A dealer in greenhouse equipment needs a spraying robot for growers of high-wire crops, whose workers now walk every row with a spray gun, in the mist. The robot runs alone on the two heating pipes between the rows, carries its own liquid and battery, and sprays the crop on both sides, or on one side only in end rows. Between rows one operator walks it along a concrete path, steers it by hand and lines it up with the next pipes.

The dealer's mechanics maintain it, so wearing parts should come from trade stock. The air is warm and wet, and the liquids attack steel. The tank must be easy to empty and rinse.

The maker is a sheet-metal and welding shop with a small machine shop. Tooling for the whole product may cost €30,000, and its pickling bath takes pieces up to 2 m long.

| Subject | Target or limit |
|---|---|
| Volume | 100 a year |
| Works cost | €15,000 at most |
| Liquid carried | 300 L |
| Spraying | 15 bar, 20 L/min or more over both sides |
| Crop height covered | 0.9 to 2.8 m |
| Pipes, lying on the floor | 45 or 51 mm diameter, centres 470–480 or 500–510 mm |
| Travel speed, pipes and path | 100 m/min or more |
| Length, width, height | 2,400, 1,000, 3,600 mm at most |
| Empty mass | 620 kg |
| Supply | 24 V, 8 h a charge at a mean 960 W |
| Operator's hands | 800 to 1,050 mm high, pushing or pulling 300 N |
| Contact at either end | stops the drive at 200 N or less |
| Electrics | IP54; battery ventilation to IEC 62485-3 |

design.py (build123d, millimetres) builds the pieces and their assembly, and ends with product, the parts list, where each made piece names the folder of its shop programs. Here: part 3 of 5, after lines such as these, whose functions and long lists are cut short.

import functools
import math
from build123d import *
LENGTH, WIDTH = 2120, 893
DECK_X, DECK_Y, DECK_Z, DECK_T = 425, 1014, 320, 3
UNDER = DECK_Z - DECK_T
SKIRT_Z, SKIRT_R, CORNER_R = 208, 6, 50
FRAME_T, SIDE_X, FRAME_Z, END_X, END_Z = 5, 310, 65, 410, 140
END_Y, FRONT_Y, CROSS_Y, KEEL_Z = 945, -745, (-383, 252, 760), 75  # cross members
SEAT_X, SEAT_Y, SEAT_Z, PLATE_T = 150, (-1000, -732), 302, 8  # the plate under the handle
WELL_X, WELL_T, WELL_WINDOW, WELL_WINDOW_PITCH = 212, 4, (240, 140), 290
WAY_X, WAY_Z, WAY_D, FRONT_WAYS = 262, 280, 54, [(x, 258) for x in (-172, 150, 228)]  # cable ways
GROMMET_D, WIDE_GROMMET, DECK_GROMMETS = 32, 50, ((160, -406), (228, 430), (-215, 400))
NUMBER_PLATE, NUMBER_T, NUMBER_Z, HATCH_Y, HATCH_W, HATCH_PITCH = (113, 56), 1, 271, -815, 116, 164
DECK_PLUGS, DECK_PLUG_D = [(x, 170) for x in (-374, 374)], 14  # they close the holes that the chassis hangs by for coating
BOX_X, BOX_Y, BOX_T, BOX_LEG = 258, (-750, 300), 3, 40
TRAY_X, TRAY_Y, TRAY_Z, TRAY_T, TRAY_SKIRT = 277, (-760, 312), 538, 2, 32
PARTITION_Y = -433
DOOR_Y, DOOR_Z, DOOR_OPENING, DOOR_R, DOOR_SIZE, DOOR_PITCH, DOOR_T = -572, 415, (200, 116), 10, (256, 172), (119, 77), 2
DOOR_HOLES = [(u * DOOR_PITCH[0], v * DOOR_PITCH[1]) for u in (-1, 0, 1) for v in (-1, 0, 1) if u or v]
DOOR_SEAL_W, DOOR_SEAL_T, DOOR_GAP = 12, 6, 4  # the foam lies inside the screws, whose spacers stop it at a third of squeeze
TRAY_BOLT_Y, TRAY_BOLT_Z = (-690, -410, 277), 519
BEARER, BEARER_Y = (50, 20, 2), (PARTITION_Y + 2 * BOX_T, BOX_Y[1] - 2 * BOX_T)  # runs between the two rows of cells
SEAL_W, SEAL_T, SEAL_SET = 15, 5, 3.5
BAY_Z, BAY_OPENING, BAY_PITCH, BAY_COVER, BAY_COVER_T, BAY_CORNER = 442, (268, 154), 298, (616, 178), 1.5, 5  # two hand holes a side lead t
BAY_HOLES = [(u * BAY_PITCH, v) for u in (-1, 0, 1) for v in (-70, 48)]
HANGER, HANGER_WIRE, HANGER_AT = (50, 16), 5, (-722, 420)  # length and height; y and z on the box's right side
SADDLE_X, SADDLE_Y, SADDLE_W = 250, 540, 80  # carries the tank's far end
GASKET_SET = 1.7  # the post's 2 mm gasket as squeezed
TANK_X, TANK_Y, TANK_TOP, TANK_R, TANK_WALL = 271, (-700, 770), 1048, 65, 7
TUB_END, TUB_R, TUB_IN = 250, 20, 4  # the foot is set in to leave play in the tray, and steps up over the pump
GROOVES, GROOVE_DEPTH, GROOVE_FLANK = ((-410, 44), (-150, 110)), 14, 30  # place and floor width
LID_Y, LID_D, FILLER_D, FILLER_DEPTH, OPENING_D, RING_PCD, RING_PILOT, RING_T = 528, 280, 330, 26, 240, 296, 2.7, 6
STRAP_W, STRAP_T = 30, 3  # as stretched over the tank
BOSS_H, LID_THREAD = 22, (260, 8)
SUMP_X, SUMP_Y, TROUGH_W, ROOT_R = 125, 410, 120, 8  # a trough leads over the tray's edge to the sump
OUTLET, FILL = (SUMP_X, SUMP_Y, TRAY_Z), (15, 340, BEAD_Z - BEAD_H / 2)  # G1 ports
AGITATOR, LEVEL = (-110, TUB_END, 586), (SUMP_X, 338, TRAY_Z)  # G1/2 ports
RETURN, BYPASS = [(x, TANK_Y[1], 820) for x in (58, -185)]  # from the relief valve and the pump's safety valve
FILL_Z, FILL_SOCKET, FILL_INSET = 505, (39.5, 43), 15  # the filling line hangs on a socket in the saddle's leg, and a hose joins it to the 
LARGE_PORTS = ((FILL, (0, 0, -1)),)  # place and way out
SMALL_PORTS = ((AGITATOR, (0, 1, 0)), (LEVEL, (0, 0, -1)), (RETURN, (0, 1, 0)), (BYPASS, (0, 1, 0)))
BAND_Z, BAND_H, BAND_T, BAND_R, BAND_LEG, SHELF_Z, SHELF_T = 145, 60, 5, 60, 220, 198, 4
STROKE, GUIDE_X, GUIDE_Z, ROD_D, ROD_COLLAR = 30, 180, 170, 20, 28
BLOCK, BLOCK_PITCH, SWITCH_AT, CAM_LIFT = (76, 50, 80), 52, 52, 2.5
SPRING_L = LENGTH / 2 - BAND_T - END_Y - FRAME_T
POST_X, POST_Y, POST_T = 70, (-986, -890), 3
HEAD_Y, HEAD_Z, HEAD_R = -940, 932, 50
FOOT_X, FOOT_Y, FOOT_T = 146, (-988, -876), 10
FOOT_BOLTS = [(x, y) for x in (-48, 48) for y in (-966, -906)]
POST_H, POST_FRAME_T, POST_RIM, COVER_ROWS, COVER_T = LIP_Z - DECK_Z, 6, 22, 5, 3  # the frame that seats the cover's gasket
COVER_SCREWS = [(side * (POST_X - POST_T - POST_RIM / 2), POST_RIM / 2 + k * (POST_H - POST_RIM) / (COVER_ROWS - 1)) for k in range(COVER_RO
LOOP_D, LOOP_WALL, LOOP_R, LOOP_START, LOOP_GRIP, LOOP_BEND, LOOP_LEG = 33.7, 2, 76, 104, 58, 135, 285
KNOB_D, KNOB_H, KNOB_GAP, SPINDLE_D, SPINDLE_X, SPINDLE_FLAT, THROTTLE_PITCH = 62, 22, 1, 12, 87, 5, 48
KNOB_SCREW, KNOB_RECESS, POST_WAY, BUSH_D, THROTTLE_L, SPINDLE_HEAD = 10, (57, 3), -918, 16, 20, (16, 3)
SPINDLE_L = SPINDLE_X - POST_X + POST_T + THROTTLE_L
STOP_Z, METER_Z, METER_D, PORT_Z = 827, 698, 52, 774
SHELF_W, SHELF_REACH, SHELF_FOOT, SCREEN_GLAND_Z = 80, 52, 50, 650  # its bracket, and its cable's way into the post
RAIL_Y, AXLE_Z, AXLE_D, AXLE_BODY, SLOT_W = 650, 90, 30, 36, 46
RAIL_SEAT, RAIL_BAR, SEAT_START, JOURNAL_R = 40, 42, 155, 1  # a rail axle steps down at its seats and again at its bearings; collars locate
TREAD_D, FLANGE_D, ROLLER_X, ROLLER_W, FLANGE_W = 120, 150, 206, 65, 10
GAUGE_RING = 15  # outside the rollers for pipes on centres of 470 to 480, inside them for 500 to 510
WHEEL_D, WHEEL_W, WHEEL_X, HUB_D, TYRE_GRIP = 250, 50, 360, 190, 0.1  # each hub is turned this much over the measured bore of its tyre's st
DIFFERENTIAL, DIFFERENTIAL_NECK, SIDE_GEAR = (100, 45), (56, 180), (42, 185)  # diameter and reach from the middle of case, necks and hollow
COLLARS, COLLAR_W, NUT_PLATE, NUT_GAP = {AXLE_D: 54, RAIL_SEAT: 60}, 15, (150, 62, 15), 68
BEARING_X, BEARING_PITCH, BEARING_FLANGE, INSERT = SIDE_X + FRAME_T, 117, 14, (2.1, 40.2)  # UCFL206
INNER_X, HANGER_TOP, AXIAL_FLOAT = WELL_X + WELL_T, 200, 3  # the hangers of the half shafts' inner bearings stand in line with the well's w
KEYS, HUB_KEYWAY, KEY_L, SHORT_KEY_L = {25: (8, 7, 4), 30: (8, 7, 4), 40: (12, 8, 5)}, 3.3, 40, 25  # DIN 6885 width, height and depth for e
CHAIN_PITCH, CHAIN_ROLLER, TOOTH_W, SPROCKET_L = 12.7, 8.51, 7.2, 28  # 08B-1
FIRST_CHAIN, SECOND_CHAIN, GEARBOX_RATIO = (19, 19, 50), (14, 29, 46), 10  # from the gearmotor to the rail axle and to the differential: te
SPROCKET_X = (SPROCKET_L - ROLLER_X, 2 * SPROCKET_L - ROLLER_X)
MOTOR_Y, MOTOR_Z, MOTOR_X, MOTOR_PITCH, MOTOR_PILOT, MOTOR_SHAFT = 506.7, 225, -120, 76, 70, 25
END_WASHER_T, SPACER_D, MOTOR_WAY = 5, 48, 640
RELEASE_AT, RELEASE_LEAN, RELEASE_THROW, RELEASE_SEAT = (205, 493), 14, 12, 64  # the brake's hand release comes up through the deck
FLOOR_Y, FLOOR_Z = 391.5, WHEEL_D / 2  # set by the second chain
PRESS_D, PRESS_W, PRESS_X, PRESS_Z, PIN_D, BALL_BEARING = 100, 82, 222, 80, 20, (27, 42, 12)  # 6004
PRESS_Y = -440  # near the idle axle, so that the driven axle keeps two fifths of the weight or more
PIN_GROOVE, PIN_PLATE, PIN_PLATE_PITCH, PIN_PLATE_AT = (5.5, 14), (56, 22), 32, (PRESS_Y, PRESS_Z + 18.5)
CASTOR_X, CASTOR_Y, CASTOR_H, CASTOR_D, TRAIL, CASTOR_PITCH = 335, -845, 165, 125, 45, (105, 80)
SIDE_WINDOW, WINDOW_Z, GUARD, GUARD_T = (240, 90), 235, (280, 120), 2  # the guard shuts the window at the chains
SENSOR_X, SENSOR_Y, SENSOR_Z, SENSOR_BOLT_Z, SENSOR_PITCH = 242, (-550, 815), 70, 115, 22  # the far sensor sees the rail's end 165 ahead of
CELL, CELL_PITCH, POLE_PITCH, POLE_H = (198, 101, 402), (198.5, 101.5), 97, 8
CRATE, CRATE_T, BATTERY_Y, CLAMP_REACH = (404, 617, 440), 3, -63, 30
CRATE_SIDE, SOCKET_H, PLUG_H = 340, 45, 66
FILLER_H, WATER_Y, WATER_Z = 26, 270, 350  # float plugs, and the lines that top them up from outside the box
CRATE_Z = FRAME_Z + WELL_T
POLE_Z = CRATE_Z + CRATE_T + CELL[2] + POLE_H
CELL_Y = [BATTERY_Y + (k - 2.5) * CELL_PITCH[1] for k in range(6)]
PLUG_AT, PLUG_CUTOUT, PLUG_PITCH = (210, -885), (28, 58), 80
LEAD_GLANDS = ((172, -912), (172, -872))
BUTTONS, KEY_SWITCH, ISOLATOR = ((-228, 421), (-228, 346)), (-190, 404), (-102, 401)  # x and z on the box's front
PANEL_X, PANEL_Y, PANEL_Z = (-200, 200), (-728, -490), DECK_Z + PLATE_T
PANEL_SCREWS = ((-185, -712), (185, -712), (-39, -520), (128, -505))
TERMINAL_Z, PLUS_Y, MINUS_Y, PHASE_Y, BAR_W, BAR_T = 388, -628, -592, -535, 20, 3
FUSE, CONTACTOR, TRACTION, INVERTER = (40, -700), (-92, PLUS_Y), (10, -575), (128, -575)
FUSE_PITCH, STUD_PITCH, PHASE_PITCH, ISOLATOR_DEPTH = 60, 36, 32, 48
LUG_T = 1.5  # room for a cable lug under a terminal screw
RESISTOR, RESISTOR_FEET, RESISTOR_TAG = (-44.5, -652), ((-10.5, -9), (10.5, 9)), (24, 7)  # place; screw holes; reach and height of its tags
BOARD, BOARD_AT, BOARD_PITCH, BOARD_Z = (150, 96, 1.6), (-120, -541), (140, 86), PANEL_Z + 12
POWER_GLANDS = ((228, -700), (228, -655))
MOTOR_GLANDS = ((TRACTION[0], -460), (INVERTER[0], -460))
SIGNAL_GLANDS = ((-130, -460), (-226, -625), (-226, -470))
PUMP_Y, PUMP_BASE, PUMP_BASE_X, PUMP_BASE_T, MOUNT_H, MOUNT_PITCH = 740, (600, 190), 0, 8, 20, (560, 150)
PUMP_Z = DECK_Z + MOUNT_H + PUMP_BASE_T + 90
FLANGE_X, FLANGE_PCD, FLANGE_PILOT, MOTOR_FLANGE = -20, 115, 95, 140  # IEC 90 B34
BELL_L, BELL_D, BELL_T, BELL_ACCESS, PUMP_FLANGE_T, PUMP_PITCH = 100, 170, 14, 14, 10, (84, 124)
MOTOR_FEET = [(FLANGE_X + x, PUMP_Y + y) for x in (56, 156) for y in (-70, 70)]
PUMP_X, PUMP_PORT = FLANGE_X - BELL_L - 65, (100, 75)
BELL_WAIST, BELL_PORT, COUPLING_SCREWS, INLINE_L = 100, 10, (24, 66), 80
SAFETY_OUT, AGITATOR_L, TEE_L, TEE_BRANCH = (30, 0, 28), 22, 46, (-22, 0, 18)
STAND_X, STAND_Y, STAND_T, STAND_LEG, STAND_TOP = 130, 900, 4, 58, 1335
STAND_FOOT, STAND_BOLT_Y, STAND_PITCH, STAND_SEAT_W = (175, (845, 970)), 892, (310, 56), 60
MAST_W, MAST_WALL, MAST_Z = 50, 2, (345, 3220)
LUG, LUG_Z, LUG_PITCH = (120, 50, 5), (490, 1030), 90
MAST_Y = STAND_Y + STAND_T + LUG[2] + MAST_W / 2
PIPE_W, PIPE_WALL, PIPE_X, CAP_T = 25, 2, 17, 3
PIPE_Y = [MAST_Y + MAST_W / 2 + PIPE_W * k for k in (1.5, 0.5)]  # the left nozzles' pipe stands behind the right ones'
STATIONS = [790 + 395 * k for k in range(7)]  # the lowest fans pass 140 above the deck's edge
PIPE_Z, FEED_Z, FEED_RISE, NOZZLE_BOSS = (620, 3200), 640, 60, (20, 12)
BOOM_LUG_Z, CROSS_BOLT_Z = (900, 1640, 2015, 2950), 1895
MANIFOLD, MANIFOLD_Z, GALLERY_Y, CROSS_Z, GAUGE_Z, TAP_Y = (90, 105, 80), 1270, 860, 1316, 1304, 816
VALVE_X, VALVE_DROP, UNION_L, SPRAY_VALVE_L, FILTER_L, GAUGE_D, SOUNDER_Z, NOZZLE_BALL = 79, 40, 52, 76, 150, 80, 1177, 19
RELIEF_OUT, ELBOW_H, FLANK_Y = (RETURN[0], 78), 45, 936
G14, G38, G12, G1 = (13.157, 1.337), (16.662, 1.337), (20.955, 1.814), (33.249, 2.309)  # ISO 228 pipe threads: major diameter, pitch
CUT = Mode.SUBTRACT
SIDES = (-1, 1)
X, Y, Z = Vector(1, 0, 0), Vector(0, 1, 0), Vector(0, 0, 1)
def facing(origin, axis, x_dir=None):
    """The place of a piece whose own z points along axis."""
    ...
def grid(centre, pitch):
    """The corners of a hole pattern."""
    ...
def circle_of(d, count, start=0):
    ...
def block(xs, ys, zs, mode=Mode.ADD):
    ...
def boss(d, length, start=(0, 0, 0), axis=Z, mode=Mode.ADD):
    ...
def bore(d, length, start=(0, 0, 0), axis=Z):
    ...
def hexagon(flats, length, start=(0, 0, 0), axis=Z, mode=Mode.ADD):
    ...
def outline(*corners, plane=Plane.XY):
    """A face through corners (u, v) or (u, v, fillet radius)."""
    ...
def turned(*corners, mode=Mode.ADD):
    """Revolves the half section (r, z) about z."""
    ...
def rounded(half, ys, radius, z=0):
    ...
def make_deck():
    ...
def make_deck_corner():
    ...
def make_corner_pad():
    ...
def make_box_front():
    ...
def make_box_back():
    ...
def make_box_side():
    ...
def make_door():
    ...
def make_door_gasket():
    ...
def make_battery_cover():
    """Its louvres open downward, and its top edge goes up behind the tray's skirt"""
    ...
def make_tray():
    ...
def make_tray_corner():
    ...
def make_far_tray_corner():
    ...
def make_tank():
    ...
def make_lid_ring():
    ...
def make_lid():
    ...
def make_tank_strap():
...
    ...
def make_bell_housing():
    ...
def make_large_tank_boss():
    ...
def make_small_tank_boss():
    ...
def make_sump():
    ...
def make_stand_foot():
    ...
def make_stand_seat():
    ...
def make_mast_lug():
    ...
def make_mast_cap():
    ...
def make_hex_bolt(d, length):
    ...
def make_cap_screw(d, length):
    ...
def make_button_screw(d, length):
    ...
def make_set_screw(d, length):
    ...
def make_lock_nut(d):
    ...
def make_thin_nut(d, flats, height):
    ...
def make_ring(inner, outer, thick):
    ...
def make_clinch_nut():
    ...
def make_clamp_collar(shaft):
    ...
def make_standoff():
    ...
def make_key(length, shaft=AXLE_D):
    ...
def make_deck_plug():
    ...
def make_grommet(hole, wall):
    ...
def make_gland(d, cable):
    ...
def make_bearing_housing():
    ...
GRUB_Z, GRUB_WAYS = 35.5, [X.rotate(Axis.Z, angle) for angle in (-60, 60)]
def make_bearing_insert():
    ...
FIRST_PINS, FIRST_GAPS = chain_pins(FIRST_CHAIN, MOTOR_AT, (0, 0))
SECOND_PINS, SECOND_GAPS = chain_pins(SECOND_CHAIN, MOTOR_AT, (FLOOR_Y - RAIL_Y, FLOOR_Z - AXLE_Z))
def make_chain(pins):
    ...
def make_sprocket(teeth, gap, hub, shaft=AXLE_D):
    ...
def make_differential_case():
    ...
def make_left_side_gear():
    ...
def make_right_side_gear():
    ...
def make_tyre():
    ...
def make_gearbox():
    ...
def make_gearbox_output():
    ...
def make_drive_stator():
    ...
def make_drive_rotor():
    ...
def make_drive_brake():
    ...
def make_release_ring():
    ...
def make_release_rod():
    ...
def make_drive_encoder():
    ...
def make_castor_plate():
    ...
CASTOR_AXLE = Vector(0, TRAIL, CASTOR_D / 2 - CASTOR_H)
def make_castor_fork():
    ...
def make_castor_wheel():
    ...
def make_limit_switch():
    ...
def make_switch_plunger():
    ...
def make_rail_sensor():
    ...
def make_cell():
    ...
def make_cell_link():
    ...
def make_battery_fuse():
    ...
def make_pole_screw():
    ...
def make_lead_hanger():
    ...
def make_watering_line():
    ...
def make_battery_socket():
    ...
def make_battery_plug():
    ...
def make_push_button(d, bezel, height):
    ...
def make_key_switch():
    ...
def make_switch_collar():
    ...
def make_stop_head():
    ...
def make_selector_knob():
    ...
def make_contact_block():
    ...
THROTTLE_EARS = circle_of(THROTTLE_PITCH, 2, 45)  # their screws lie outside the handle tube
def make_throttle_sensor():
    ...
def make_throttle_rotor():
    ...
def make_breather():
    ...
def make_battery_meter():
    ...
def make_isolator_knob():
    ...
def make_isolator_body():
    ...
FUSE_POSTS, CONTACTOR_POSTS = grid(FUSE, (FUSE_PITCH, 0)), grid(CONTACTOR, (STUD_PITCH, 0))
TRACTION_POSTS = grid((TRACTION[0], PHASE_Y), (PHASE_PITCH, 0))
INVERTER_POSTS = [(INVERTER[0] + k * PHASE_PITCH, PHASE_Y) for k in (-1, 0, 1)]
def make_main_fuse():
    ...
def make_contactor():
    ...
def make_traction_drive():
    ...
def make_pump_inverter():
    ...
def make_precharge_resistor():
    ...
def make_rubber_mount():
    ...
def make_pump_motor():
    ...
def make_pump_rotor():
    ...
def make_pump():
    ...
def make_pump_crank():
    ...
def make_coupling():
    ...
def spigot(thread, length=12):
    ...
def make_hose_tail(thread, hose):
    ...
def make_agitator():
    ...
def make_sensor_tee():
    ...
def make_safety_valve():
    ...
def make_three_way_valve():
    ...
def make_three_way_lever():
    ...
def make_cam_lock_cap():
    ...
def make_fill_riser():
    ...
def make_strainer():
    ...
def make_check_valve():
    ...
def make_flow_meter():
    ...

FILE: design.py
def make_cam_lock():
    with BuildPart() as coupling:
        spigot(G1)
        hexagon(41, 10)
        turned((0, 10), (18, 10), (18, 20), (15, 23), (15, 28), (18, 31), (18, 40, 2), (0, 40))
        bore(24, 60, (0, 0, -12))
    return coupling.part


def make_level_switch():
    with BuildPart() as switch:
        spigot(G12)
        hexagon(25, 10)
        boss(8, 58, axis=-Z)
        boss(17, 20, (0, 0, -30), -Z)
    return switch.part


def make_transducer():
    with BuildPart() as transducer:
        spigot(G14)
        hexagon(22, 10)
        boss(21, 45)
        boss(12, 57)
    return transducer.part


def make_pressure_filter():
    with BuildPart() as body:
        spigot(G12)
        hexagon(30, 14)
        turned((0, 14), (25, 14), (25, 55), (23, 57), (23, FILTER_L - 14, 8), (0, FILTER_L - 14))
        hexagon(28, 14, (0, 0, FILTER_L - 14))
        bore(13, FILTER_L + 12, (0, 0, -12))
        bore(38, FILTER_L - 50, (0, 0, 22))
        bore(G12[0], 15, (0, 0, FILTER_L), -Z)
    return body.part


def make_relief_valve():
    arm = Vector(*RELIEF_OUT)
    with BuildPart() as valve:
        spigot(G12)
        turned((0, 0), (38, 0), (38, 8), (35, 10), (30, 108), (28, 108), (28, 126, 6), (0, 126))
        boss(20, arm.length, (0, 0, 26), arm.normalized())  # swivelling outlet
        boss(30, 34, arm + Z * 6)
        bore(13, 46, (0, 0, -12))
        bore(46, 66, (0, 0, 44))
        bore(12, arm.length, (0, 0, 26), arm.normalized())
        bore(G12[0], 27, arm + Z * 6)
    return valve.part


def make_hand_valve():
    reach = VALVE_X - MANIFOLD[0] / 2
    with BuildPart() as valve:
        turned((0, -VALVE_DROP), (15, -VALVE_DROP), (17, -22), (30, 0, 6), (30, 18, 6), (19, 36), (19, 50), (0, 50))
        hexagon(27, reach, axis=-X)
        boss(G12[0], reach + 12, axis=-X)
        hexagon(22, 68, (0, -34, -4), Y)
        for side in SIDES:  # sockets of the two cleaning plugs
            hexagon(10, 4, (0, side * 34, -4), Y * -side, CUT)
        bore(12, reach + 12, axis=-X)
        bore(13, VALVE_DROP, axis=-Z)
        bore(G12[0], 15, (0, 0, -VALVE_DROP))
        bore(24.1, 28.2, (0, 0, -14.1))
        bore(10.1, 50)
    return valve.part


def make_valve_plug():
    with BuildPart() as plug:
        turned((0, -14), (12, -14), (12, 14), (5, 14), (5, 86), (10, 86), (10, 100, 8), (0, 100))
        bore(13, 22, (0, 0, -14))
        bore(12, 14, axis=-X)
    return plug.part


def make_valve_handle():
    with BuildPart() as handle:
        extrude(outline((-23, 51), (20, 51), (22, 58), (63, 58, 3), (63, 82, 3), (20, 82), (18, 86), (-23, 86, 3), plane=Plane.XZ), 8, both=True)
        boss(36, 35, (0, 0, 51))
        bore(10, 100)
    return handle.part


def make_union():
    with BuildPart() as union:
        boss(G12[0], UNION_L + 24, (0, 0, -12))
        hexagon(25, 8)
        hexagon(30, 12, (0, 0, 22))
        hexagon(25, 8, (0, 0, UNION_L - 8))
        bore(13, UNION_L + 24, (0, 0, -12))
    return union.part


COIL_NUT = (0, -66, -36)


def make_spray_valve():
    with BuildPart() as valve:
        extrude(rounded(23, (-23, 23), 8), -SPRAY_VALVE_L)
        block((-24, 24), (-66, -23), (-56, -16))  # coil
        boss(8, 8, COIL_NUT, -Y)
        bore(13, SPRAY_VALVE_L, axis=-Z)
        bore(G12[0], 15, axis=-Z)
        bore(G12[0], 15, (0, 0, -SPRAY_VALVE_L))
    return valve.part


def make_gauge_case():
    with BuildPart() as case:
        spigot(G14)
        hexagon(17, 12)
        turned((0, 12), (36, 12), (36, 34), (GAUGE_D / 2, 34), (GAUGE_D / 2, 44, 4), (33, 44), (33, 36), (0, 36))
    return case.part


def make_gauge_dial():
    with BuildPart() as dial:
        boss(66, 2, (0, 0, 36))
        boss(3, 5, (0, 0, 36))
        with Locations((0, 0, 38)), PolarLocations(27, 11, -45, 297):
            Box(7, 1.2, 1, mode=CUT)
    return dial.part


def make_gauge_pointer():
    with BuildPart() as pointer:
        extrude(outline((-12, -2.5), (27, -1), (27, 1), (-12, 2.5), plane=Plane.XY.offset(38)), 1.5, Z)
        boss(8, 3, (0, 0, 38))
        bore(3, 41)
    return pointer.part


def make_nozzle_body():
    with BuildPart() as body:
        spigot(G14, 10)
        hexagon(17, 7)
        turned((0, 7), (8, 7), (12, 12), (12, NOZZLE_BALL + 4, 2), (0, NOZZLE_BALL + 4))
        with Locations((0, 0, NOZZLE_BALL)):
            Sphere(8.02, mode=CUT)
        bore(7, 30, (0, 0, -10))
    return body.part


def make_nozzle_tip():
    with BuildPart() as tip:
        Sphere(8)
        boss(9, 14)
        bore(3, 30, (0, 0, -10))
        block((-0.6, 0.6), (-5, 5), (12, 14), CUT)
    return tip.part


# Hoses: bore, outside, bend radius and way
SECTION_Z, RELIEF_AT = CROSS_Z - VALVE_DROP - UNION_L - SPRAY_VALVE_L, (RELIEF_OUT[0], GALLERY_Y + RELIEF_OUT[1], MANIFOLD_Z + MANIFOLD[2] + 6)
INLET_AT, DELIVERY_AT = (PUMP_X, PUMP_Y - PUMP_PORT[0], PUMP_Z), (PUMP_X, PUMP_Y + PUMP_PORT[1], PUMP_Z + PUMP_PORT[1])
LEVER_AT, BOWL_DIP = (SUMP_X, SUMP_Y, PUMP_Z), 20
SAFETY_AT, FILL_TAIL_X = (PUMP_X, PUMP_Y + PUMP_PORT[0] + SAFETY_OUT[2], PUMP_Z + SAFETY_OUT[0]), FILL_INSET - SADDLE_X + 2 * INLINE_L
FEED_WAY = -Y.rotate(Axis.X, -FEED_RISE)
ELBOWS = [Vector(PIPE_X + side * (PIPE_W / 2 + NOZZLE_BOSS[1] + ELBOW_H), y, FEED_Z) for side, y in zip(SIDES, PIPE_Y)]
HOSES = {
    "Suction hose": (25, 33, 150, [(SUMP_X - 1.5 * INLINE_L - 10, SUMP_Y, PUMP_Z), (PUMP_X, SUMP_Y, PUMP_Z), (PUMP_X, INLET_AT[1] - 10, PUMP_Z)]),
    "Fill hose": (19, 26, 80, [(FILL_TAIL_X + 10, SADDLE_Y, FILL_Z), (64, SADDLE_Y, FILL_Z), (*FILL[:2], FILL_Z), (*FILL[:2], FILL[2] - BOSS_H - 10)]),
    "Pressure hose": (13, 20, 90, [(*DELIVERY_AT[:2], DELIVERY_AT[2] + 10), (*DELIVERY_AT[:2], 660), (0, GALLERY_Y, 950), (0, GALLERY_Y, MANIFOLD_Z - FILTER_L - 10)]),
    "Agitator hose": (13, 20, 80, [(0, TAP_Y, MANIFOLD_Z - 10), (0, TAP_Y, 1205), (-66, 808, 1080), (-66, 808, 640), (AGITATOR[0], 400, AGITATOR[2]), (AGITATOR[0], TUB_END + BOSS_H + AGITATOR_L + TEE_L + 10, AGITATOR[2])]),
    "Return hose": (13, 20, 80, [(*RELIEF_AT[:2], RELIEF_AT[2] - 10), (*RELIEF_AT[:2], RETURN[2]), (RETURN[0], RETURN[1] + BOSS_H + 10, RETURN[2])]),
    **{name: (13, 20, 120, [(side * VALVE_X, GALLERY_Y, SECTION_Z - 10), (side * VALVE_X, GALLERY_Y, 910), tuple(elbow + FEED_WAY * 90), tuple(elbow + FEED_WAY * 24)])
       for name, side, elbow in zip(("Left hose", "Right hose"), SIDES, ELBOWS)},
    "Bypass hose": (13, 20, 80, [(*SAFETY_AT[:2], SAFETY_AT[2] + 10), (*SAFETY_AT[:2], 560), (BYPASS[0], 912, 700), (BYPASS[0], 912, BYPASS[2]), (BYPASS[0], BYPASS[1] + BOSS_H + 10, BYPASS[2])])}


def corners(x, ys, z):
    return [Pos(-x, ys[0], z), Pos(x, ys[0], z) * Rot(0, 0, 90), Pos(x, ys[1], z) * Rot(0, 0, 180), Pos(-x, ys[1], z) * Rot(0, 0, 270)]


def each(piece, places):
    return [place * piece for place in places]


def across(x, y, z, way=1):
    """A place on each side of the robot, pointing outward (or inward)."""
    return [facing((side * x, y, z), X * side * way) for side in SIDES]


def clip_places(inner):
    ends = [(Vector(p), Vector(q)) for size, _, _, way in HOSES.values() if size == inner for p, q in (way[:2], way[:-3:-1])]
    return [facing(p, q - p) for p, q in ends]


if __name__ == "__main__":
    HERE, ENDS = Pos(0, 0, 0), [Rot(0, 0, 0), Rot(0, 0, 180)]
    HEAD = Pos(0, HEAD_Y, HEAD_Z)
    AXLES = ((RAIL_Y, AXLE_Z), (-RAIL_Y, AXLE_Z), (FLOOR_Y, FLOOR_Z))
    DRIVEN, IDLE, FLOOR = [facing((0, y, z), X) for y, z in AXLES]
    HALF_SHAFTS = across(HALF_SHAFT_X, *AXLES[2])
    GEARMOTOR, *PINIONS = [facing((x, MOTOR_Y, MOTOR_Z), X) for x in (MOTOR_X, *SPROCKET_X)]
    MOTOR_BOLTS = [facing((MOTOR_X - PLATE_T, y, z), -X) for y, z in grid((MOTOR_Y, MOTOR_Z), (MOTOR_PITCH, MOTOR_PITCH))]
    RELEASE = facing((RELEASE_AT[0], MOTOR_Y, MOTOR_Z), X, Z.rotate(Axis.X, RELEASE_LEAN))
    BEARINGS = [p for y, z in AXLES for p in across(BEARING_X, y, z)] + across(INNER_X, *AXLES[2])
    GRUBS = [p * facing(Z * GRUB_Z + way * (AXLE_D / 2 + 5), way) for p in BEARINGS for way in GRUB_WAYS]
    BEARING_BOLTS = [p * Pos(side * BEARING_PITCH / 2, 0) for p in BEARINGS for side in SIDES]
    ROLLERS = [p for y, z in AXLES[:2] for p in across(ROLLER_X, y, z)]
    ROLLER_COLLARS = [p * Pos(0, 0, z) for k, p in enumerate(ROLLERS) for z in (-COLLAR_W - SPROCKET_L * (k == 0), ROLLER_W + GAUGE_RING)]
    # A rail axle is located by its left bearing alone; the right insert finds its own place on the axle before its grub screws are set
    AXLE_ENDS = [p * Pos(0, 0, INSERT[1]) for p in BEARINGS[:4:2]] + across(WHEEL_X + WHEEL_W, *AXLES[2]) + [facing((-ROLLER_X, MOTOR_Y, MOTOR_Z), -X)]
    PRESS = across(PRESS_X, PRESS_Y, PRESS_Z)
    BALLS = [p * Pos(0, 0, z) for p in PRESS for z in (0, PRESS_W - BALL_BEARING[2])]
    CASTORS = [Pos(side * CASTOR_X, CASTOR_Y, CASTOR_H) for side in SIDES]
    CASTOR_BOLTS = [p * Pos(x, y) for p in CASTORS for x, y in grid((0, 0), CASTOR_PITCH)]

    GUARD_PLACES = [facing((-BEARING_X - GUARD_T, y, z), -X) for y, z in GUARD_BOLTS]
    SENSORS = [Pos(-SENSOR_X, y, SENSOR_Z) for y in SENSOR_Y]
    SENSOR_PLACES = [facing((-BEARING_X, y, z), -X) for y, z in SENSOR_BOLTS]
    RODS = [e * facing((side * GUIDE_X, BAND_T - LENGTH / 2, GUIDE_Z), Y) for e in ENDS for side in SIDES]
    BLOCKS = [p * Pos(0, 0, SPRING_L + FRAME_T) for p in RODS]
    BLOCK_BOLTS = [p * Pos(side * BLOCK_PITCH / 2, 0) for p in BLOCKS for side in SIDES]
    SWITCHES = [e * Pos(side * GUIDE_X, SWITCH_AT - END_Y, GUIDE_Z + BLOCK[1] / 2) for e in ENDS for side in SIDES]
    DOORS = across(BOX_X, DOOR_Y, DOOR_Z)
    DOOR_SCREWS = [p * Pos(u, v) for p in DOORS for u, v in DOOR_HOLES]
    BAY_COVERS = [facing((side * BOX_X, BATTERY_Y, BAY_Z), X * side, Y * side) for side in SIDES]
    BAY_SCREWS = [p * Pos(u, v) for p in BAY_COVERS for u, v in BAY_HOLES]
    CLINCHES = sorted(DOOR_SCREWS + BAY_SCREWS, key=lambda p: p.position.X > 0)
    POST_BACK = facing((0, POST_Y[1], DECK_Z), Y, -X)
    SELECTOR, STOP = across(POST_X, HEAD_Y, STOP_Z)
    SPRAY, BREATHER, METER = HEAD * facing(SPRAY_AT, X.cross(SLOPE)), facing((POST_X, HEAD_Y, PORT_Z), X), facing((0, POST_Y[0], METER_Z), -Y)
    KNOBS, THROTTLES = across(POST_X + KNOB_GAP, HEAD_Y, HEAD_Z), across(POST_X - POST_T, HEAD_Y, HEAD_Z, -1)
    UPPER_BUTTON, LOWER_BUTTON, KEY_PLACE, ISOLATOR_PLACE = [facing((x, BOX_Y[0], z), -Y) for x, z in (*BUTTONS, KEY_SWITCH, ISOLATOR)]
    SOUNDER, SCREEN_GLAND = facing((-STAND_X, FLANK_Y, SOUNDER_Z), -X), POST_BACK * Pos(0, SCREEN_GLAND_Z - DECK_Z, GASKET_SET + COVER_T)
    POLE_X = ((CELL_PITCH[0] + POLE_PITCH) / 2, (CELL_PITCH[0] - POLE_PITCH) / 2)
    LINKS = [Pos(side * POLE_X[k % 2], CELL_Y[k] + CELL_PITCH[1] / 2, POLE_Z) * Rot(0, 0, 90) for side in SIDES for k in range(5)] + [Pos(0, CELL_Y[5], POLE_Z)]
    FUSE_LINK = LINKS[5]  # the link next to the plus pole, right behind a hand hole
    CLAMPS = [Pos(0, BATTERY_Y, DECK_Z) * e * Pos(0, -CRATE[1] / 2 - CLAMP_REACH) for e in ENDS]
    BAR_POSTS = [(x, PLUS_Y) for x in PLUS_POSTS] + [(x, MINUS_Y) for x in MINUS_POSTS]
    LUG_POSTS = FUSE_POSTS + CONTACTOR_POSTS[:1] + TRACTION_POSTS + INVERTER_POSTS
    SMALL_GLANDS = [Pos(x, y, DECK_Z) for x, y in LEAD_GLANDS] + [facing((x, y, UNDER), -Z) for x, y in POWER_GLANDS]
    LARGE_GLANDS, DRIVE_GLANDS, LOOM_GLANDS = [[facing((x, y, UNDER), -Z) for x, y in places] for places in (MOTOR_GLANDS, SIGNAL_GLANDS[:1], SIGNAL_GLANDS[1:])]
    MOUNTS = [Pos(x, y, DECK_Z) for x, y in grid((PUMP_BASE_X, PUMP_Y), MOUNT_PITCH)]
    PUMP_MOTOR, PUMP, BELL = facing((FLANGE_X, PUMP_Y, PUMP_Z), X), facing((FLANGE_X - BELL_L, PUMP_Y, PUMP_Z), -X), facing((FLANGE_X - BELL_L, PUMP_Y, PUMP_Z), X)
    FILLER = Pos(0, LID_Y, TANK_TOP - FILLER_DEPTH)
    LARGE_BOSSES, SMALL_BOSSES = [[facing(*p) for p in ports] for ports in (LARGE_PORTS, SMALL_PORTS)]
    RISER, STIRRING, LEVEL_PLACE, RETURNING, BYPASSING = [p * Pos(0, 0, BOSS_H) for p in LARGE_BOSSES + SMALL_BOSSES]
    FILLING = facing((FILL_INSET - SADDLE_X, SADDLE_Y, FILL_Z), X, -Z)
    FILL_COUPLING = FILLING * facing((0, 0, -FILL_SOCKET[1]), -Z)
    TEE = STIRRING * Pos(0, 0, AGITATOR_L)  # the agitator's line leaves the manifold, so the transducer reads the nozzles' pressure, behind the filter
    TRANSDUCER = TEE * facing(TEE_BRANCH, -X)
    PIPE_ENDS = [facing((PIPE_X, y, z), Z * side) for y in PIPE_Y for z, side in zip(PIPE_Z, SIDES)]
    SUCTION, DRAIN = [facing(LEVER_AT, X * side, Z.rotate(Axis.X, -BOWL_DIP) * side) * Pos(0, 0, INLINE_L / 2) for side in SIDES]
    KEEPERS = corners(TANK_X + TRAY_T, (TANK_Y[0] - TRAY_T, TUB_END + 2 * TUB_IN + TRAY_T), TRAY_Z)
    FOOT_PLACES = [facing((x, y, DECK_Z + MOUNT_H), -Z) for x, y in MOTOR_FEET]
    STAND_BOLTS = [Pos(x, y, DECK_Z + FOOT_T) for x, y in grid((0, STAND_BOLT_Y), STAND_PITCH)]
    MAST_BOLTS = [facing((side * LUG_PITCH / 2, STAND_Y + STAND_T + LUG[2], z), Y) for z in LUG_Z for side in SIDES]
    RIVETS = [facing((-MAST_W / 2, MAST_Y, z), -X) for z in (*BOOM_LUG_Z, CROSS_BOLT_Z)]
    NOZZLES = [facing((PIPE_X + side * (PIPE_W / 2 + NOZZLE_BOSS[1]), y, z), X * side) for z in STATIONS for side, y in zip(SIDES, PIPE_Y)]
    FEEDS = [facing(elbow - X * side * ELBOW_H, X * side, FEED_WAY) for side, elbow in zip(SIDES, ELBOWS)]
    VALVES = [Pos(0, GALLERY_Y, CROSS_Z) * e * Pos(VALVE_X, 0) for e in ENDS[::-1]]
    GAUGE = facing((0, STAND_Y - MANIFOLD[1], GAUGE_Z), -Y)
    BRIDGE_Y = (-320, -70, 180, 325)
    DECK_BRIDGES = [(side * WAY_X, y) for side in SIDES for y in BRIDGE_Y] + [(-WAY_X, 560), (-WAY_X, 710), (-185, -800), (175, -580)]
    BRIDGES = [*[facing((x, y, UNDER), -Z, Y) for x, y in DECK_BRIDGES], *[facing((x, y, UNDER), -Z) for x, y in ((-95, 815), (60, 815), (0, MOTOR_WAY), (170, MOTOR_WAY))], facing((-345, PUMP_Y, DECK_Z), Z, Y),
               *across(SADDLE_X - FRAME_T, SADDLE_Y, 420, -1), *[facing((-STAND_X, FLANK_Y, z), -X, Z) for z in (540, 760)], *[facing((side * 100, STAND_Y, 1020), -Y, Z) for side in SIDES],
               *[facing((POST_T - POST_X, POST_WAY + 6, z), X, Z) for z in (420, 570, 730)], facing((DECK_GROMMETS[0][0], PARTITION_Y + BOX_T, 420), Y, Z)]

    def behind(places, depth):
        """Where the nuts of these bolts lie."""
        return [p * facing((0, 0, -depth), -Z) for p in places]

    def above(places, height):
        return [p * Pos(0, 0, height) for p in places]

    assembly = Compound(children=[
        Pos(0, 0, DECK_Z) * make_deck(),  # Deck-1
        *each(make_deck_corner(), corners(DECK_X, (-DECK_Y, DECK_Y), SKIRT_Z)),  # Deck corner
        *each(make_side_member(), [facing((x, 0, 0), X) for x in (-BEARING_X, SIDE_X)]),  # Side member
        facing((0, -END_Y, 0), -Y) * make_nose_member(),  # Nose member-1
        facing((0, END_Y + FRAME_T, 0), -Y) * make_tail_member(),  # Tail member-1
        facing((0, FRONT_Y + FRAME_T, 0), -Y) * make_front_member(),  # Front member-1
        *each(make_cross_member(), [facing((0, y + FRAME_T, 0), -Y) for y in CROSS_Y]),  # Cross member
        Pos(0, BATTERY_Y, FRAME_Z) * make_battery_well(),  # Battery well-1
        *each(make_pin_hanger(), [facing((x, 0, 0), X) for x in (-WELL_X - WELL_T, WELL_X + WELL_T - FRAME_T)]),  # Pin hanger
        *each(make_bearing_hanger(), [facing((x, 0, 0), X) for x in (-INNER_X, INNER_X - FRAME_T)]),  # Bearing hanger
        GEARMOTOR * Pos(0, 0, -PLATE_T) * make_motor_plate(),  # Motor plate-1
        Pos(0, 0, SEAT_Z) * make_handle_seat(),  # Handle seat-1
        *each(make_castor_seat(), CASTORS),  # Castor seat
        *each(make_castor_web(), [facing((x, 0, 0), X) for x in (-END_X, END_X - FRAME_T)]),  # Castor web
        *each(make_stand_seat(), [Pos(side * STAND_PITCH[0] / 2, 0, UNDER - FOOT_T) for side in SIDES]),  # Stand seat
        Pos(0, BOX_Y[0], DECK_Z) * make_box_front(),  # Box front-1
        Pos(0, BOX_Y[1], DECK_Z) * ENDS[1] * make_box_back(),  # Box back-1
        *each(make_box_side(), [facing((x, DOOR_Y, DOOR_Z), X) for x in (-BOX_X, BOX_X - BOX_T)]),  # Box side
        facing((0, PARTITION_Y + BOX_T, DECK_Z), -Y) * make_partition(),  # Partition-1
        Pos(0, 0, TRAY_Z - TRAY_T - SEAL_SET - BOX_T) * make_seal_ledge(),  # Seal ledge-1
        *each(make_tray_boss(), [p for y in TRAY_BOLT_Y for p in across(BOX_X, y, TRAY_BOLT_Z)]),  # Tray boss
        facing((BOX_X, *HANGER_AT), X, Z) * make_lead_hanger(),  # Lead hanger-1
        Pos(0, SADDLE_Y, DECK_Z) * make_tank_saddle(),  # Tank saddle-1
        FILLING * Pos(0, 0, -FILL_SOCKET[1]) * make_ring(G1[0], *FILL_SOCKET),  # Fill socket-1
        *each(make_tie_bridge(), BRIDGES),  # Tie bridge
        *each(make_corner_pad(), corners(DECK_X, (-DECK_Y, DECK_Y), SKIRT_Z)),  # Corner pad
        facing((0, -DECK_Y, NUMBER_Z), -Y) * make_number_plate(),  # Number plate-1
        *each(make_deck_plug(), [Pos(x, y, DECK_Z) for x, y in DECK_PLUGS]),  # Deck plug
        *each(make_clinch_nut(), behind(CLINCHES, BOX_T)),  # Clinch nut
        *each(make_door_gasket(), DOORS),  # Door gasket
        *each(make_ring(5.3, 10, DOOR_GAP), DOOR_SCREWS),  # Door spacer
        *each(make_door(), above(DOORS, DOOR_GAP)),  # Door
        *each(make_button_screw(5, 12), above(DOOR_SCREWS, DOOR_GAP + DOOR_T)),  # Door screw
        *each(make_battery_cover(), BAY_COVERS),  # Battery cover
        *each(make_button_screw(5, 8), above(BAY_SCREWS, BAY_COVER_T)),  # Battery cover screw
        *each(make_grommet(WAY_D, FRAME_T), [facing((x, FRONT_Y, z), Y) for x, z in FRONT_WAYS] + [facing((side * WAY_X, y, WAY_Z), Y) for y in CROSS_Y for side in SIDES]),  # Frame grommet
        *each(make_grommet(GROMMET_D, DECK_T), [Pos(x, y, UNDER) for x, y in DECK_GROMMETS] + [facing((side * CELL_PITCH[0] / 2, BOX_Y[1], WATER_Z), -Y) for side in SIDES]),  # Deck grommet
        *each(make_grommet(GROMMET_D, PLATE_T), [facing((MOTOR_X - PLATE_T, MOTOR_WAY, WAY_Z), X), Pos(0, POST_WAY, SEAT_Z)]),  # Plate grommet
        Pos(*RELEASE_AT, UNDER) * make_grommet(WIDE_GROMMET, DECK_T),  # Wide grommet-1
        *each(make_gland(20, 10.4), SMALL_GLANDS),  # Small gland
        *each(make_thin_nut(20, 25, 5), behind(SMALL_GLANDS, DECK_T)),  # Small gland nut
        *each(make_gland(25, 17), LARGE_GLANDS),  # Large gland
        DRIVE_GLANDS[0] * make_gland(25, 11),  # Drive gland-1
        *each(make_gland(25, 14.2), LOOM_GLANDS),  # Loom gland
        *each(make_thin_nut(25, 30, 5), behind(LARGE_GLANDS + DRIVE_GLANDS + LOOM_GLANDS, DECK_T)),  # Large gland nut

        GEARMOTOR * make_gearbox(),  # Gearbox-1
        GEARMOTOR * make_gearbox_output(),  # Gearbox output-1
        GEARMOTOR * make_drive_stator(),  # Drive stator-1
        GEARMOTOR * make_drive_rotor(),  # Drive rotor-1
        GEARMOTOR * make_drive_brake(),  # Drive brake-1
        GEARMOTOR * make_drive_encoder(),  # Drive encoder-1
        RELEASE * make_release_ring(),  # Release ring-1
        RELEASE * facing((RELEASE_SEAT, 0, 0), X) * make_release_rod(),  # Release rod-1
        *each(make_ring(8.4, 16, 1.6), MOTOR_BOLTS),  # Gearbox washer
        *each(make_hex_bolt(8, 20), above(MOTOR_BOLTS, 1.6)),  # Gearbox bolt
        PINIONS[0] * make_sprocket(FIRST_CHAIN[0], FIRST_GAPS[0], 60, MOTOR_SHAFT),  # Motor sprocket-1
        PINIONS[1] * make_sprocket(SECOND_CHAIN[0], SECOND_GAPS[0], 41, MOTOR_SHAFT),  # Transfer sprocket-1
        DRIVEN * make_driven_axle(),  # Driven axle-1
        IDLE * make_idle_axle(),  # Idle axle-1
        FLOOR * make_differential_case(),  # Differential case-1
        facing(FLOOR.position, -X) * make_left_side_gear(),  # Left side gear-1
        FLOOR * make_right_side_gear(),  # Right side gear-1
        *each(make_half_shaft(), HALF_SHAFTS),  # Half shaft
        *each(make_key(KEY_L), [p * Pos(0, 0, z) for p in HALF_SHAFTS for z, _ in HALF_SHAFT[2]]),  # Key
        *each(make_key(KEY_L, RAIL_SEAT), [p * Pos(0, 0, z) for p in (DRIVEN, IDLE) for z, _ in ROLLER_KEYS]),  # Roller key
        DRIVEN * Pos(0, 0, SPROCKET_X[0] - SPROCKET_L / 2) * make_key(SHORT_KEY_L, RAIL_SEAT),  # Short key-1
        DRIVEN * Pos(0, 0, SPROCKET_X[0]) * make_sprocket(FIRST_CHAIN[1], FIRST_GAPS[1], 60, RAIL_SEAT),  # Axle sprocket-1
        DRIVEN * Pos(0, 0, SPROCKET_X[0] - TOOTH_W / 2) * make_chain(FIRST_PINS),  # First chain-1
        DRIVEN * Pos(0, 0, SPROCKET_X[1] - TOOTH_W / 2) * make_chain(SECOND_PINS),  # Second chain-1
        *each(make_rail_roller(), ROLLERS),  # Rail roller
        *each(make_gauge_ring(), above(ROLLERS, ROLLER_W)),  # Gauge ring
        *each(make_clamp_collar(RAIL_SEAT), ROLLER_COLLARS),  # Roller collar
        *each(make_clamp_collar(AXLE_D), across(SIDE_GEAR[1], *AXLES[2])),  # Clamp collar
        *each(make_bearing_housing(), BEARINGS),  # Bearing housing
        *each(make_bearing_insert(), BEARINGS),  # Bearing insert
        *each(make_set_screw(6, 5), GRUBS),  # Grub screw
        *each(make_hex_bolt(14, 35), above(BEARING_BOLTS, BEARING_FLANGE)),  # Bearing bolt
        *each(make_nut_plate(), [facing((x, y, z), X) for y, z in AXLES for x in (-SIDE_X, SIDE_X - NUT_PLATE[2])] + [facing((x, *AXLES[2]), X) for x in (FRAME_T - INNER_X, INNER_X - FRAME_T - NUT_PLATE[2])]),  # Nut plate
        *each(make_wheel_hub(), across(WHEEL_X, *AXLES[2])),  # Wheel hub
        *each(make_tyre(), across(WHEEL_X, *AXLES[2])),  # Tyre
        *each(make_end_washer(), AXLE_ENDS),  # End washer
        *each(make_hex_bolt(10, 25), above(AXLE_ENDS, END_WASHER_T)),  # End screw
        facing((-BEARING_X - GUARD_T, MOTOR_Y, WINDOW_Z), X) * make_chain_guard(),  # Chain guard-1
        *each(make_hex_bolt(5, 8), GUARD_PLACES),  # Guard bolt
        *each(make_pressure_roller(), PRESS),  # Pressure roller
        *each(make_ring(PIN_D, BALL_BEARING[0], BALL_BEARING[2]), BALLS),  # Inner ring
        *each(make_ring(BALL_BEARING[0] + 0.1, *BALL_BEARING[1:]), BALLS),  # Outer ring
        *each(make_pin_spacer(), [q for p in PRESS for q in behind([p], 0) + above([p], PRESS_W)]),  # Pin spacer
        *each(make_roller_pin(), across(BEARING_X, PRESS_Y, PRESS_Z, -1)),  # Roller pin
        *each(make_pin_plate(), [facing((x, *PIN_PLATE_AT), X) for x in (-BEARING_X - FRAME_T, BEARING_X)]),  # Pin plate
        *each(make_hex_bolt(5, 10), [p for y, z in PIN_BOLTS for p in across(BEARING_X + FRAME_T, y, z)]),  # Pin bolt
        *each(make_castor_plate(), CASTORS),  # Castor plate
        *each(make_castor_fork(), CASTORS),  # Castor fork
        *each(make_castor_wheel(), [p * facing(CASTOR_AXLE, X) for p in CASTORS]),  # Castor wheel
        *each(make_hex_bolt(10, 30), behind(CASTOR_BOLTS, 5)),  # Castor bolt
        *each(make_lock_nut(10), above(CASTOR_BOLTS, PLATE_T)),  # Castor nut
        *each(make_sensor_bracket(), [Pos(-SIDE_X, y, SENSOR_Z) for y in SENSOR_Y]),  # Sensor bracket
        *each(make_hex_bolt(6, 20), SENSOR_PLACES),  # Bracket bolt
        *each(make_lock_nut(6), behind(SENSOR_PLACES, FRAME_T + DECK_T)),  # Bracket nut
        *each(make_rail_sensor(), SENSORS),  # Rail sensor
        *each(make_thin_nut(30, 36, 5), above(SENSORS, DECK_T) + behind(SENSORS, 0)),  # Sensor nut

        *each(make_bumper_band(), [e * Pos(0, -LENGTH / 2, BAND_Z) for e in ENDS]),  # Bumper band
        *each(make_bumper_shelf(), [e * Pos(0, -LENGTH / 2, SHELF_Z) for e in ENDS]),  # Bumper shelf
        *each(make_guide_rod(), RODS),  # Guide rod
        *each(make_bumper_spring(), RODS),  # Bumper spring
        *each(make_guide_block(), BLOCKS),  # Guide block
        *each(make_hex_bolt(8, 100), behind(BLOCK_BOLTS, FRAME_T)),  # Block bolt
        *each(make_ring(8.4, 16, 1.6), above(BLOCK_BOLTS, BLOCK[2])),  # Block washer
        *each(make_lock_nut(8), above(BLOCK_BOLTS, BLOCK[2] + 1.6)),  # Block nut
        *each(make_ring(8.4, 30, 3), above(RODS, ROD_L)),  # Rod washer
        *each(make_hex_bolt(8, 16), above(RODS, ROD_L + 3)),  # Rod screw
        *each(make_limit_switch(), SWITCHES),  # Bumper switch
        *each(make_switch_plunger(), SWITCHES),  # Switch plunger

        Pos(0, HEAD_Y, DECK_Z - FOOT_T) * make_post_foot(),  # Post foot-1
        HEAD * facing((-POST_X, 0, 0), X) * make_left_post_side(),  # Left post side-1
        HEAD * facing((POST_X - POST_T, 0, 0), X) * make_right_post_side(),  # Right post side-1
        HEAD * make_post_front(),  # Post front-1
        HEAD * make_post_hood(),  # Post hood-1
        POST_BACK * Pos(0, 0, -POST_FRAME_T) * make_post_frame(),  # Post frame-1
        *each(make_handle_loop(), [HEAD * e for e in ENDS[::-1]]),  # Handle loop
        HEAD * make_loop_gusset(),  # Loop gusset-1
        *each(make_loop_plug(), across(LOOP_START, HEAD_Y, HEAD_Z, -1)),  # Loop plug
        POST_BACK * make_post_gasket(),  # Post gasket-1
        POST_BACK * Pos(0, 0, GASKET_SET) * make_post_cover(),  # Post cover-1
        HERE * make_screen_bracket(),  # Screen bracket-1
        SCREEN_GLAND * make_gland(16, 5.4),  # Screen gland-1
        *each(make_thin_nut(16, 22, 5), behind([SCREEN_GLAND], COVER_T)),  # Screen gland nut
        *each(make_button_screw(5, 12), [POST_BACK * Pos(u, v, GASKET_SET + COVER_T) for u, v in COVER_SCREWS]),  # Cover screw
        *each(make_hex_bolt(10, 20), [facing((x, y, SEAT_Z), -Z) for x, y in FOOT_BOLTS]),  # Foot bolt
        Pos(0, HATCH_Y, SEAT_Z + PLATE_T) * make_hatch(),  # Hatch-1
        *each(make_button_screw(8, 12), [Pos(x, y, SEAT_Z + PLATE_T + DECK_T) for x, y in grid((0, HATCH_Y), (HATCH_PITCH, 0))]),  # Hatch screw
        *each(make_throttle_bush(), across(POST_X, HEAD_Y, HEAD_Z)),  # Throttle bush
        *each(make_throttle_spindle(), across(SPINDLE_X - SPINDLE_L, HEAD_Y, HEAD_Z)),  # Throttle spindle
        *each(make_throttle_knob(), KNOBS),  # Throttle knob
        *each(make_set_screw(5, 16), [p * facing((SPINDLE_FLAT + 16, 0, KNOB_SCREW), X) for p in KNOBS]),  # Knob screw
        *each(make_throttle_sensor(), THROTTLES),  # Throttle sensor
        *each(make_throttle_rotor(), THROTTLES),  # Throttle rotor
        *each(make_button_screw(4, 12), behind([p * Pos(u, v) for p in THROTTLES for u, v in THROTTLE_EARS], POST_T)),  # Throttle screw
        STOP * make_switch_collar(),  # Stop collar-1
        STOP * make_stop_head(),  # Stop head-1
        STOP * make_contact_block(),  # Stop contacts-1
        SELECTOR * make_switch_collar(),  # Selector collar-1
        SELECTOR * make_selector_knob(),  # Selector knob-1
        SELECTOR * make_contact_block(),  # Selector contacts-1
        SPRAY * make_push_button(19, 23, 3),  # Spray button-1
        *each(make_thin_nut(19, 22, 4), behind([SPRAY], POST_T)),  # Button nut
        *each(make_push_button(22, 30, 8), [UPPER_BUTTON, LOWER_BUTTON]),  # Push button
        BREATHER * make_breather(),  # Breather-1
        KEY_PLACE * Rot(0, 0, -45) * make_key_switch(),  # Key switch-1
        *each(make_thin_nut(22, 26, 5), behind([SELECTOR, STOP, BREATHER], POST_T) + behind([UPPER_BUTTON, LOWER_BUTTON, KEY_PLACE], BOX_T) + behind([SOUNDER], STAND_T)),  # Panel nut
        METER * make_battery_meter(),  # Battery meter-1
        *each(make_ring(METER_D, 62, 8), behind([METER], POST_T)),  # Meter ring

        Pos(0, 0, DECK_Z) * make_mounting_plate(),  # Mounting plate-1
        *each(make_hex_bolt(6, 10), [facing((x, y, UNDER), -Z) for x, y in PANEL_SCREWS]),  # Plate screw
        Pos(*FUSE, PANEL_Z) * make_main_fuse(),  # Main fuse-1
        Pos(*CONTACTOR, PANEL_Z) * make_contactor(),  # Contactor-1
        Pos(*TRACTION, PANEL_Z) * make_traction_drive(),  # Traction drive-1
        Pos(*INVERTER, PANEL_Z) * make_pump_inverter(),  # Pump inverter-1

        *each(make_cap_screw(5, 12), [Pos(x, y, PANEL_Z + 5) for x, y in UNIT_FEET]),  # Unit screw
        Pos(*RESISTOR, PANEL_Z) * make_precharge_resistor(),  # Precharge resistor-1
        *each(make_cap_screw(3, 8), [Pos(x, y, PANEL_Z + 2) for x, y in RESISTOR_SCREWS]),  # Resistor screw
        Pos(0, PLUS_Y, TERMINAL_Z) * make_plus_bar(),  # Plus bar-1
        Pos(0, MINUS_Y, TERMINAL_Z) * make_minus_bar(),  # Minus bar-1
        *each(make_hex_bolt(6, 12), [Pos(x, y, TERMINAL_Z + BAR_T) for x, y in BAR_POSTS] + [Pos(x, y, TERMINAL_Z + LUG_T) for x, y in LUG_POSTS]),  # Terminal screw
        ISOLATOR_PLACE * make_isolator_knob(),  # Isolator knob-1
        ISOLATOR_PLACE * Pos(0, 0, -BOX_T) * make_isolator_body(),  # Isolator body-1
        *each(make_hex_bolt(6, 12), behind([ISOLATOR_PLACE * Pos(side * STUD_PITCH / 2, 0) for side in SIDES], BOX_T + ISOLATOR_DEPTH + LUG_T)),  # Isolator screw
        *each(make_standoff(), [Pos(x, y, PANEL_Z) for x, y in grid(BOARD_AT, BOARD_PITCH)]),  # Standoff
        Pos(*BOARD_AT, BOARD_Z) * make_control_board(),  # Control board-1
        *each(make_cap_screw(3, 6), [Pos(x, y, BOARD_Z + BOARD[2]) for x, y in grid(BOARD_AT, BOARD_PITCH)]),  # Board screw

        Pos(0, BATTERY_Y, CRATE_Z) * make_crate_shell(),  # Crate shell-1
        *each(make_crate_end(), [Pos(0, BATTERY_Y, CRATE_Z) * e * facing((0, CRATE_T - CRATE[1] / 2, 0), -Y) for e in ENDS]),  # Crate end
        *each(make_cell(), [Pos(side * CELL_PITCH[0] / 2, y, CRATE_Z + CRATE_T) for side in SIDES for y in CELL_Y]),  # Cell
        *each(make_cell_link(), [p for p in LINKS if p is not FUSE_LINK]),  # Cell link
        FUSE_LINK * make_battery_fuse(),  # Battery fuse-1
        *each(make_pole_screw(), [p * Pos(side * CELL_PITCH[1] / 2, 0, 4) for p in LINKS for side in SIDES] + [Pos(side * POLE_X[1], CELL_Y[0], POLE_Z + LUG_T) for side in SIDES]),  # Pole screw
        *each(make_watering_line(), [Pos(side * CELL_PITCH[0] / 2, 0) for side in SIDES]),  # Watering line
        *each(make_battery_clamp(), CLAMPS),  # Battery clamp
        *each(make_hex_bolt(8, 20), above(CLAMPS, CRATE_T)),  # Clamp bolt
        *each(make_lock_nut(8), behind(CLAMPS, DECK_T)),  # Clamp nut
        Pos(*PLUG_AT, DECK_Z) * make_battery_socket(),  # Battery socket-1
        Pos(*PLUG_AT, DECK_Z + SOCKET_H) * make_battery_plug(),  # Battery plug-1
        *each(make_cap_screw(5, 16), [Pos(x, y, DECK_Z + 4) for x, y in grid(PLUG_AT, (0, PLUG_PITCH))]),  # Socket screw
        *each(make_lock_nut(5), [facing((x, y, UNDER), -Z) for x, y in grid(PLUG_AT, (0, PLUG_PITCH))]),  # Socket nut

        Pos(0, 0, TRAY_Z) * make_tray(),  # Tray-1
        *each(make_tray_corner(), KEEPERS[:2]),  # Tray corner
        *each(make_far_tray_corner(), KEEPERS[2:]),  # Far tray corner
        facing((0, BEARER_Y[0], TRAY_Z - TRAY_T - BEARER[1] / 2), Y) * make_tray_bearer(),  # Tray bearer-1
        Pos(0, 0, TRAY_Z - TRAY_T - SEAL_T) * make_cabinet_seal(),  # Cabinet seal-1
        *each(make_button_screw(8, 16), [p for y in TRAY_BOLT_Y for p in across(TRAY_X + STRAP_T * (y == GROOVES[0][0]), y, TRAY_BOLT_Z)]),  # Tray screw
        Pos(0, 0, TRAY_Z) * make_tank(),  # Tank-1
        Pos(0, GROOVES[0][0], TRAY_Z) * make_tank_strap(),  # Tank strap-1
        facing(OUTLET, -Z) * make_sump(),  # Sump-1
        *each(make_large_tank_boss(), LARGE_BOSSES),  # Large tank boss
        *each(make_small_tank_boss(), SMALL_BOSSES),  # Small tank boss
        FILLER * make_lid_ring(),  # Lid ring-1
        *each(make_button_screw(3.5, 13), [FILLER * Pos(x, y, RING_T) for x, y in circle_of(RING_PCD, 6)]),  # Ring screw
        FILLER * make_lid(),  # Lid-1
        Pos(LEVER_AT) * make_three_way_valve(),  # Three-way valve-1
        Pos(LEVER_AT) * make_three_way_lever(),  # Three-way lever-1
        SUCTION * make_strainer(),  # Strainer-1
        FILLING * Pos(0, 0, INLINE_L) * make_check_valve(),  # Check valve-1
        FILLING * make_flow_meter(),  # Flow meter-1
        *each(make_cam_lock(), [FILL_COUPLING, DRAIN]),  # Cam lock
        DRAIN * make_cam_lock_cap(),  # Drain cap-1
        FILL_COUPLING * make_cam_lock_cap(),  # Fill cap-1
        FILLING * Pos(0, 0, 2 * INLINE_L) * make_hose_tail(G1, 19),  # Fill hose tail-1
        RISER * make_fill_riser(),  # Fill riser-1
        STIRRING * make_agitator(),  # Agitator-1
        TEE * make_sensor_tee(),  # Sensor tee-1
        TRANSDUCER * make_transducer(),  # Transducer-1
        LEVEL_PLACE * make_level_switch(),  # Level switch-1

        *each(make_rubber_mount(), MOUNTS),  # Rubber mount
        *each(make_lock_nut(8), behind(MOUNTS, DECK_T) + above(MOUNTS, MOUNT_H + PUMP_BASE_T)),  # Mount nut
        Pos(PUMP_BASE_X, PUMP_Y, DECK_Z + MOUNT_H) * make_pump_base(),  # Pump base-1
        PUMP_MOTOR * make_pump_motor(),  # Pump motor-1
        PUMP_MOTOR * make_pump_rotor(),  # Pump rotor-1
        *each(make_hex_bolt(8, 30), FOOT_PLACES),  # Motor foot bolt
        *each(make_lock_nut(8), [Pos(x, y, PUMP_Z - 80) for x, y in MOTOR_FEET]),  # Motor foot nut
        BELL * make_bell_housing(),  # Bell housing-1
        *each(make_cap_screw(8, 25), behind([PUMP_MOTOR * Pos(x, y) for x, y in circle_of(FLANGE_PCD, 4, 45)], BELL_T) + [PUMP * Pos(x, y, PUMP_FLANGE_T) for x, y in grid((0, 0), PUMP_PITCH)]),  # Bell screw
        BELL * make_coupling(),  # Coupling-1
        *each(make_set_screw(6, 12), [BELL * facing((0, 27, z), Y) for z in COUPLING_SCREWS]),  # Coupling screw
        PUMP * make_pump(),  # Pump-1
        PUMP * make_pump_crank(),  # Pump crank-1
        facing((PUMP_X, PUMP_Y + PUMP_PORT[0], PUMP_Z), Y, Z) * make_safety_valve(),  # Safety valve-1

        Pos(0, 0, DECK_Z) * make_stand_foot(),  # Stand foot-1
        Pos(0, STAND_Y, DECK_Z + FOOT_T) * make_stand(),  # Stand-1
        *each(make_hex_bolt(10, 25), STAND_BOLTS),  # Stand bolt
        Pos(0, MAST_Y, MAST_Z[0]) * make_mast(),  # Mast-1
        Pos(0, MAST_Y, MAST_Z[1]) * make_mast_cap(),  # Mast cap-1
        *each(make_mast_lug(), [facing((0, STAND_Y + STAND_T, z), Y) for z in LUG_Z]),  # Mast lug
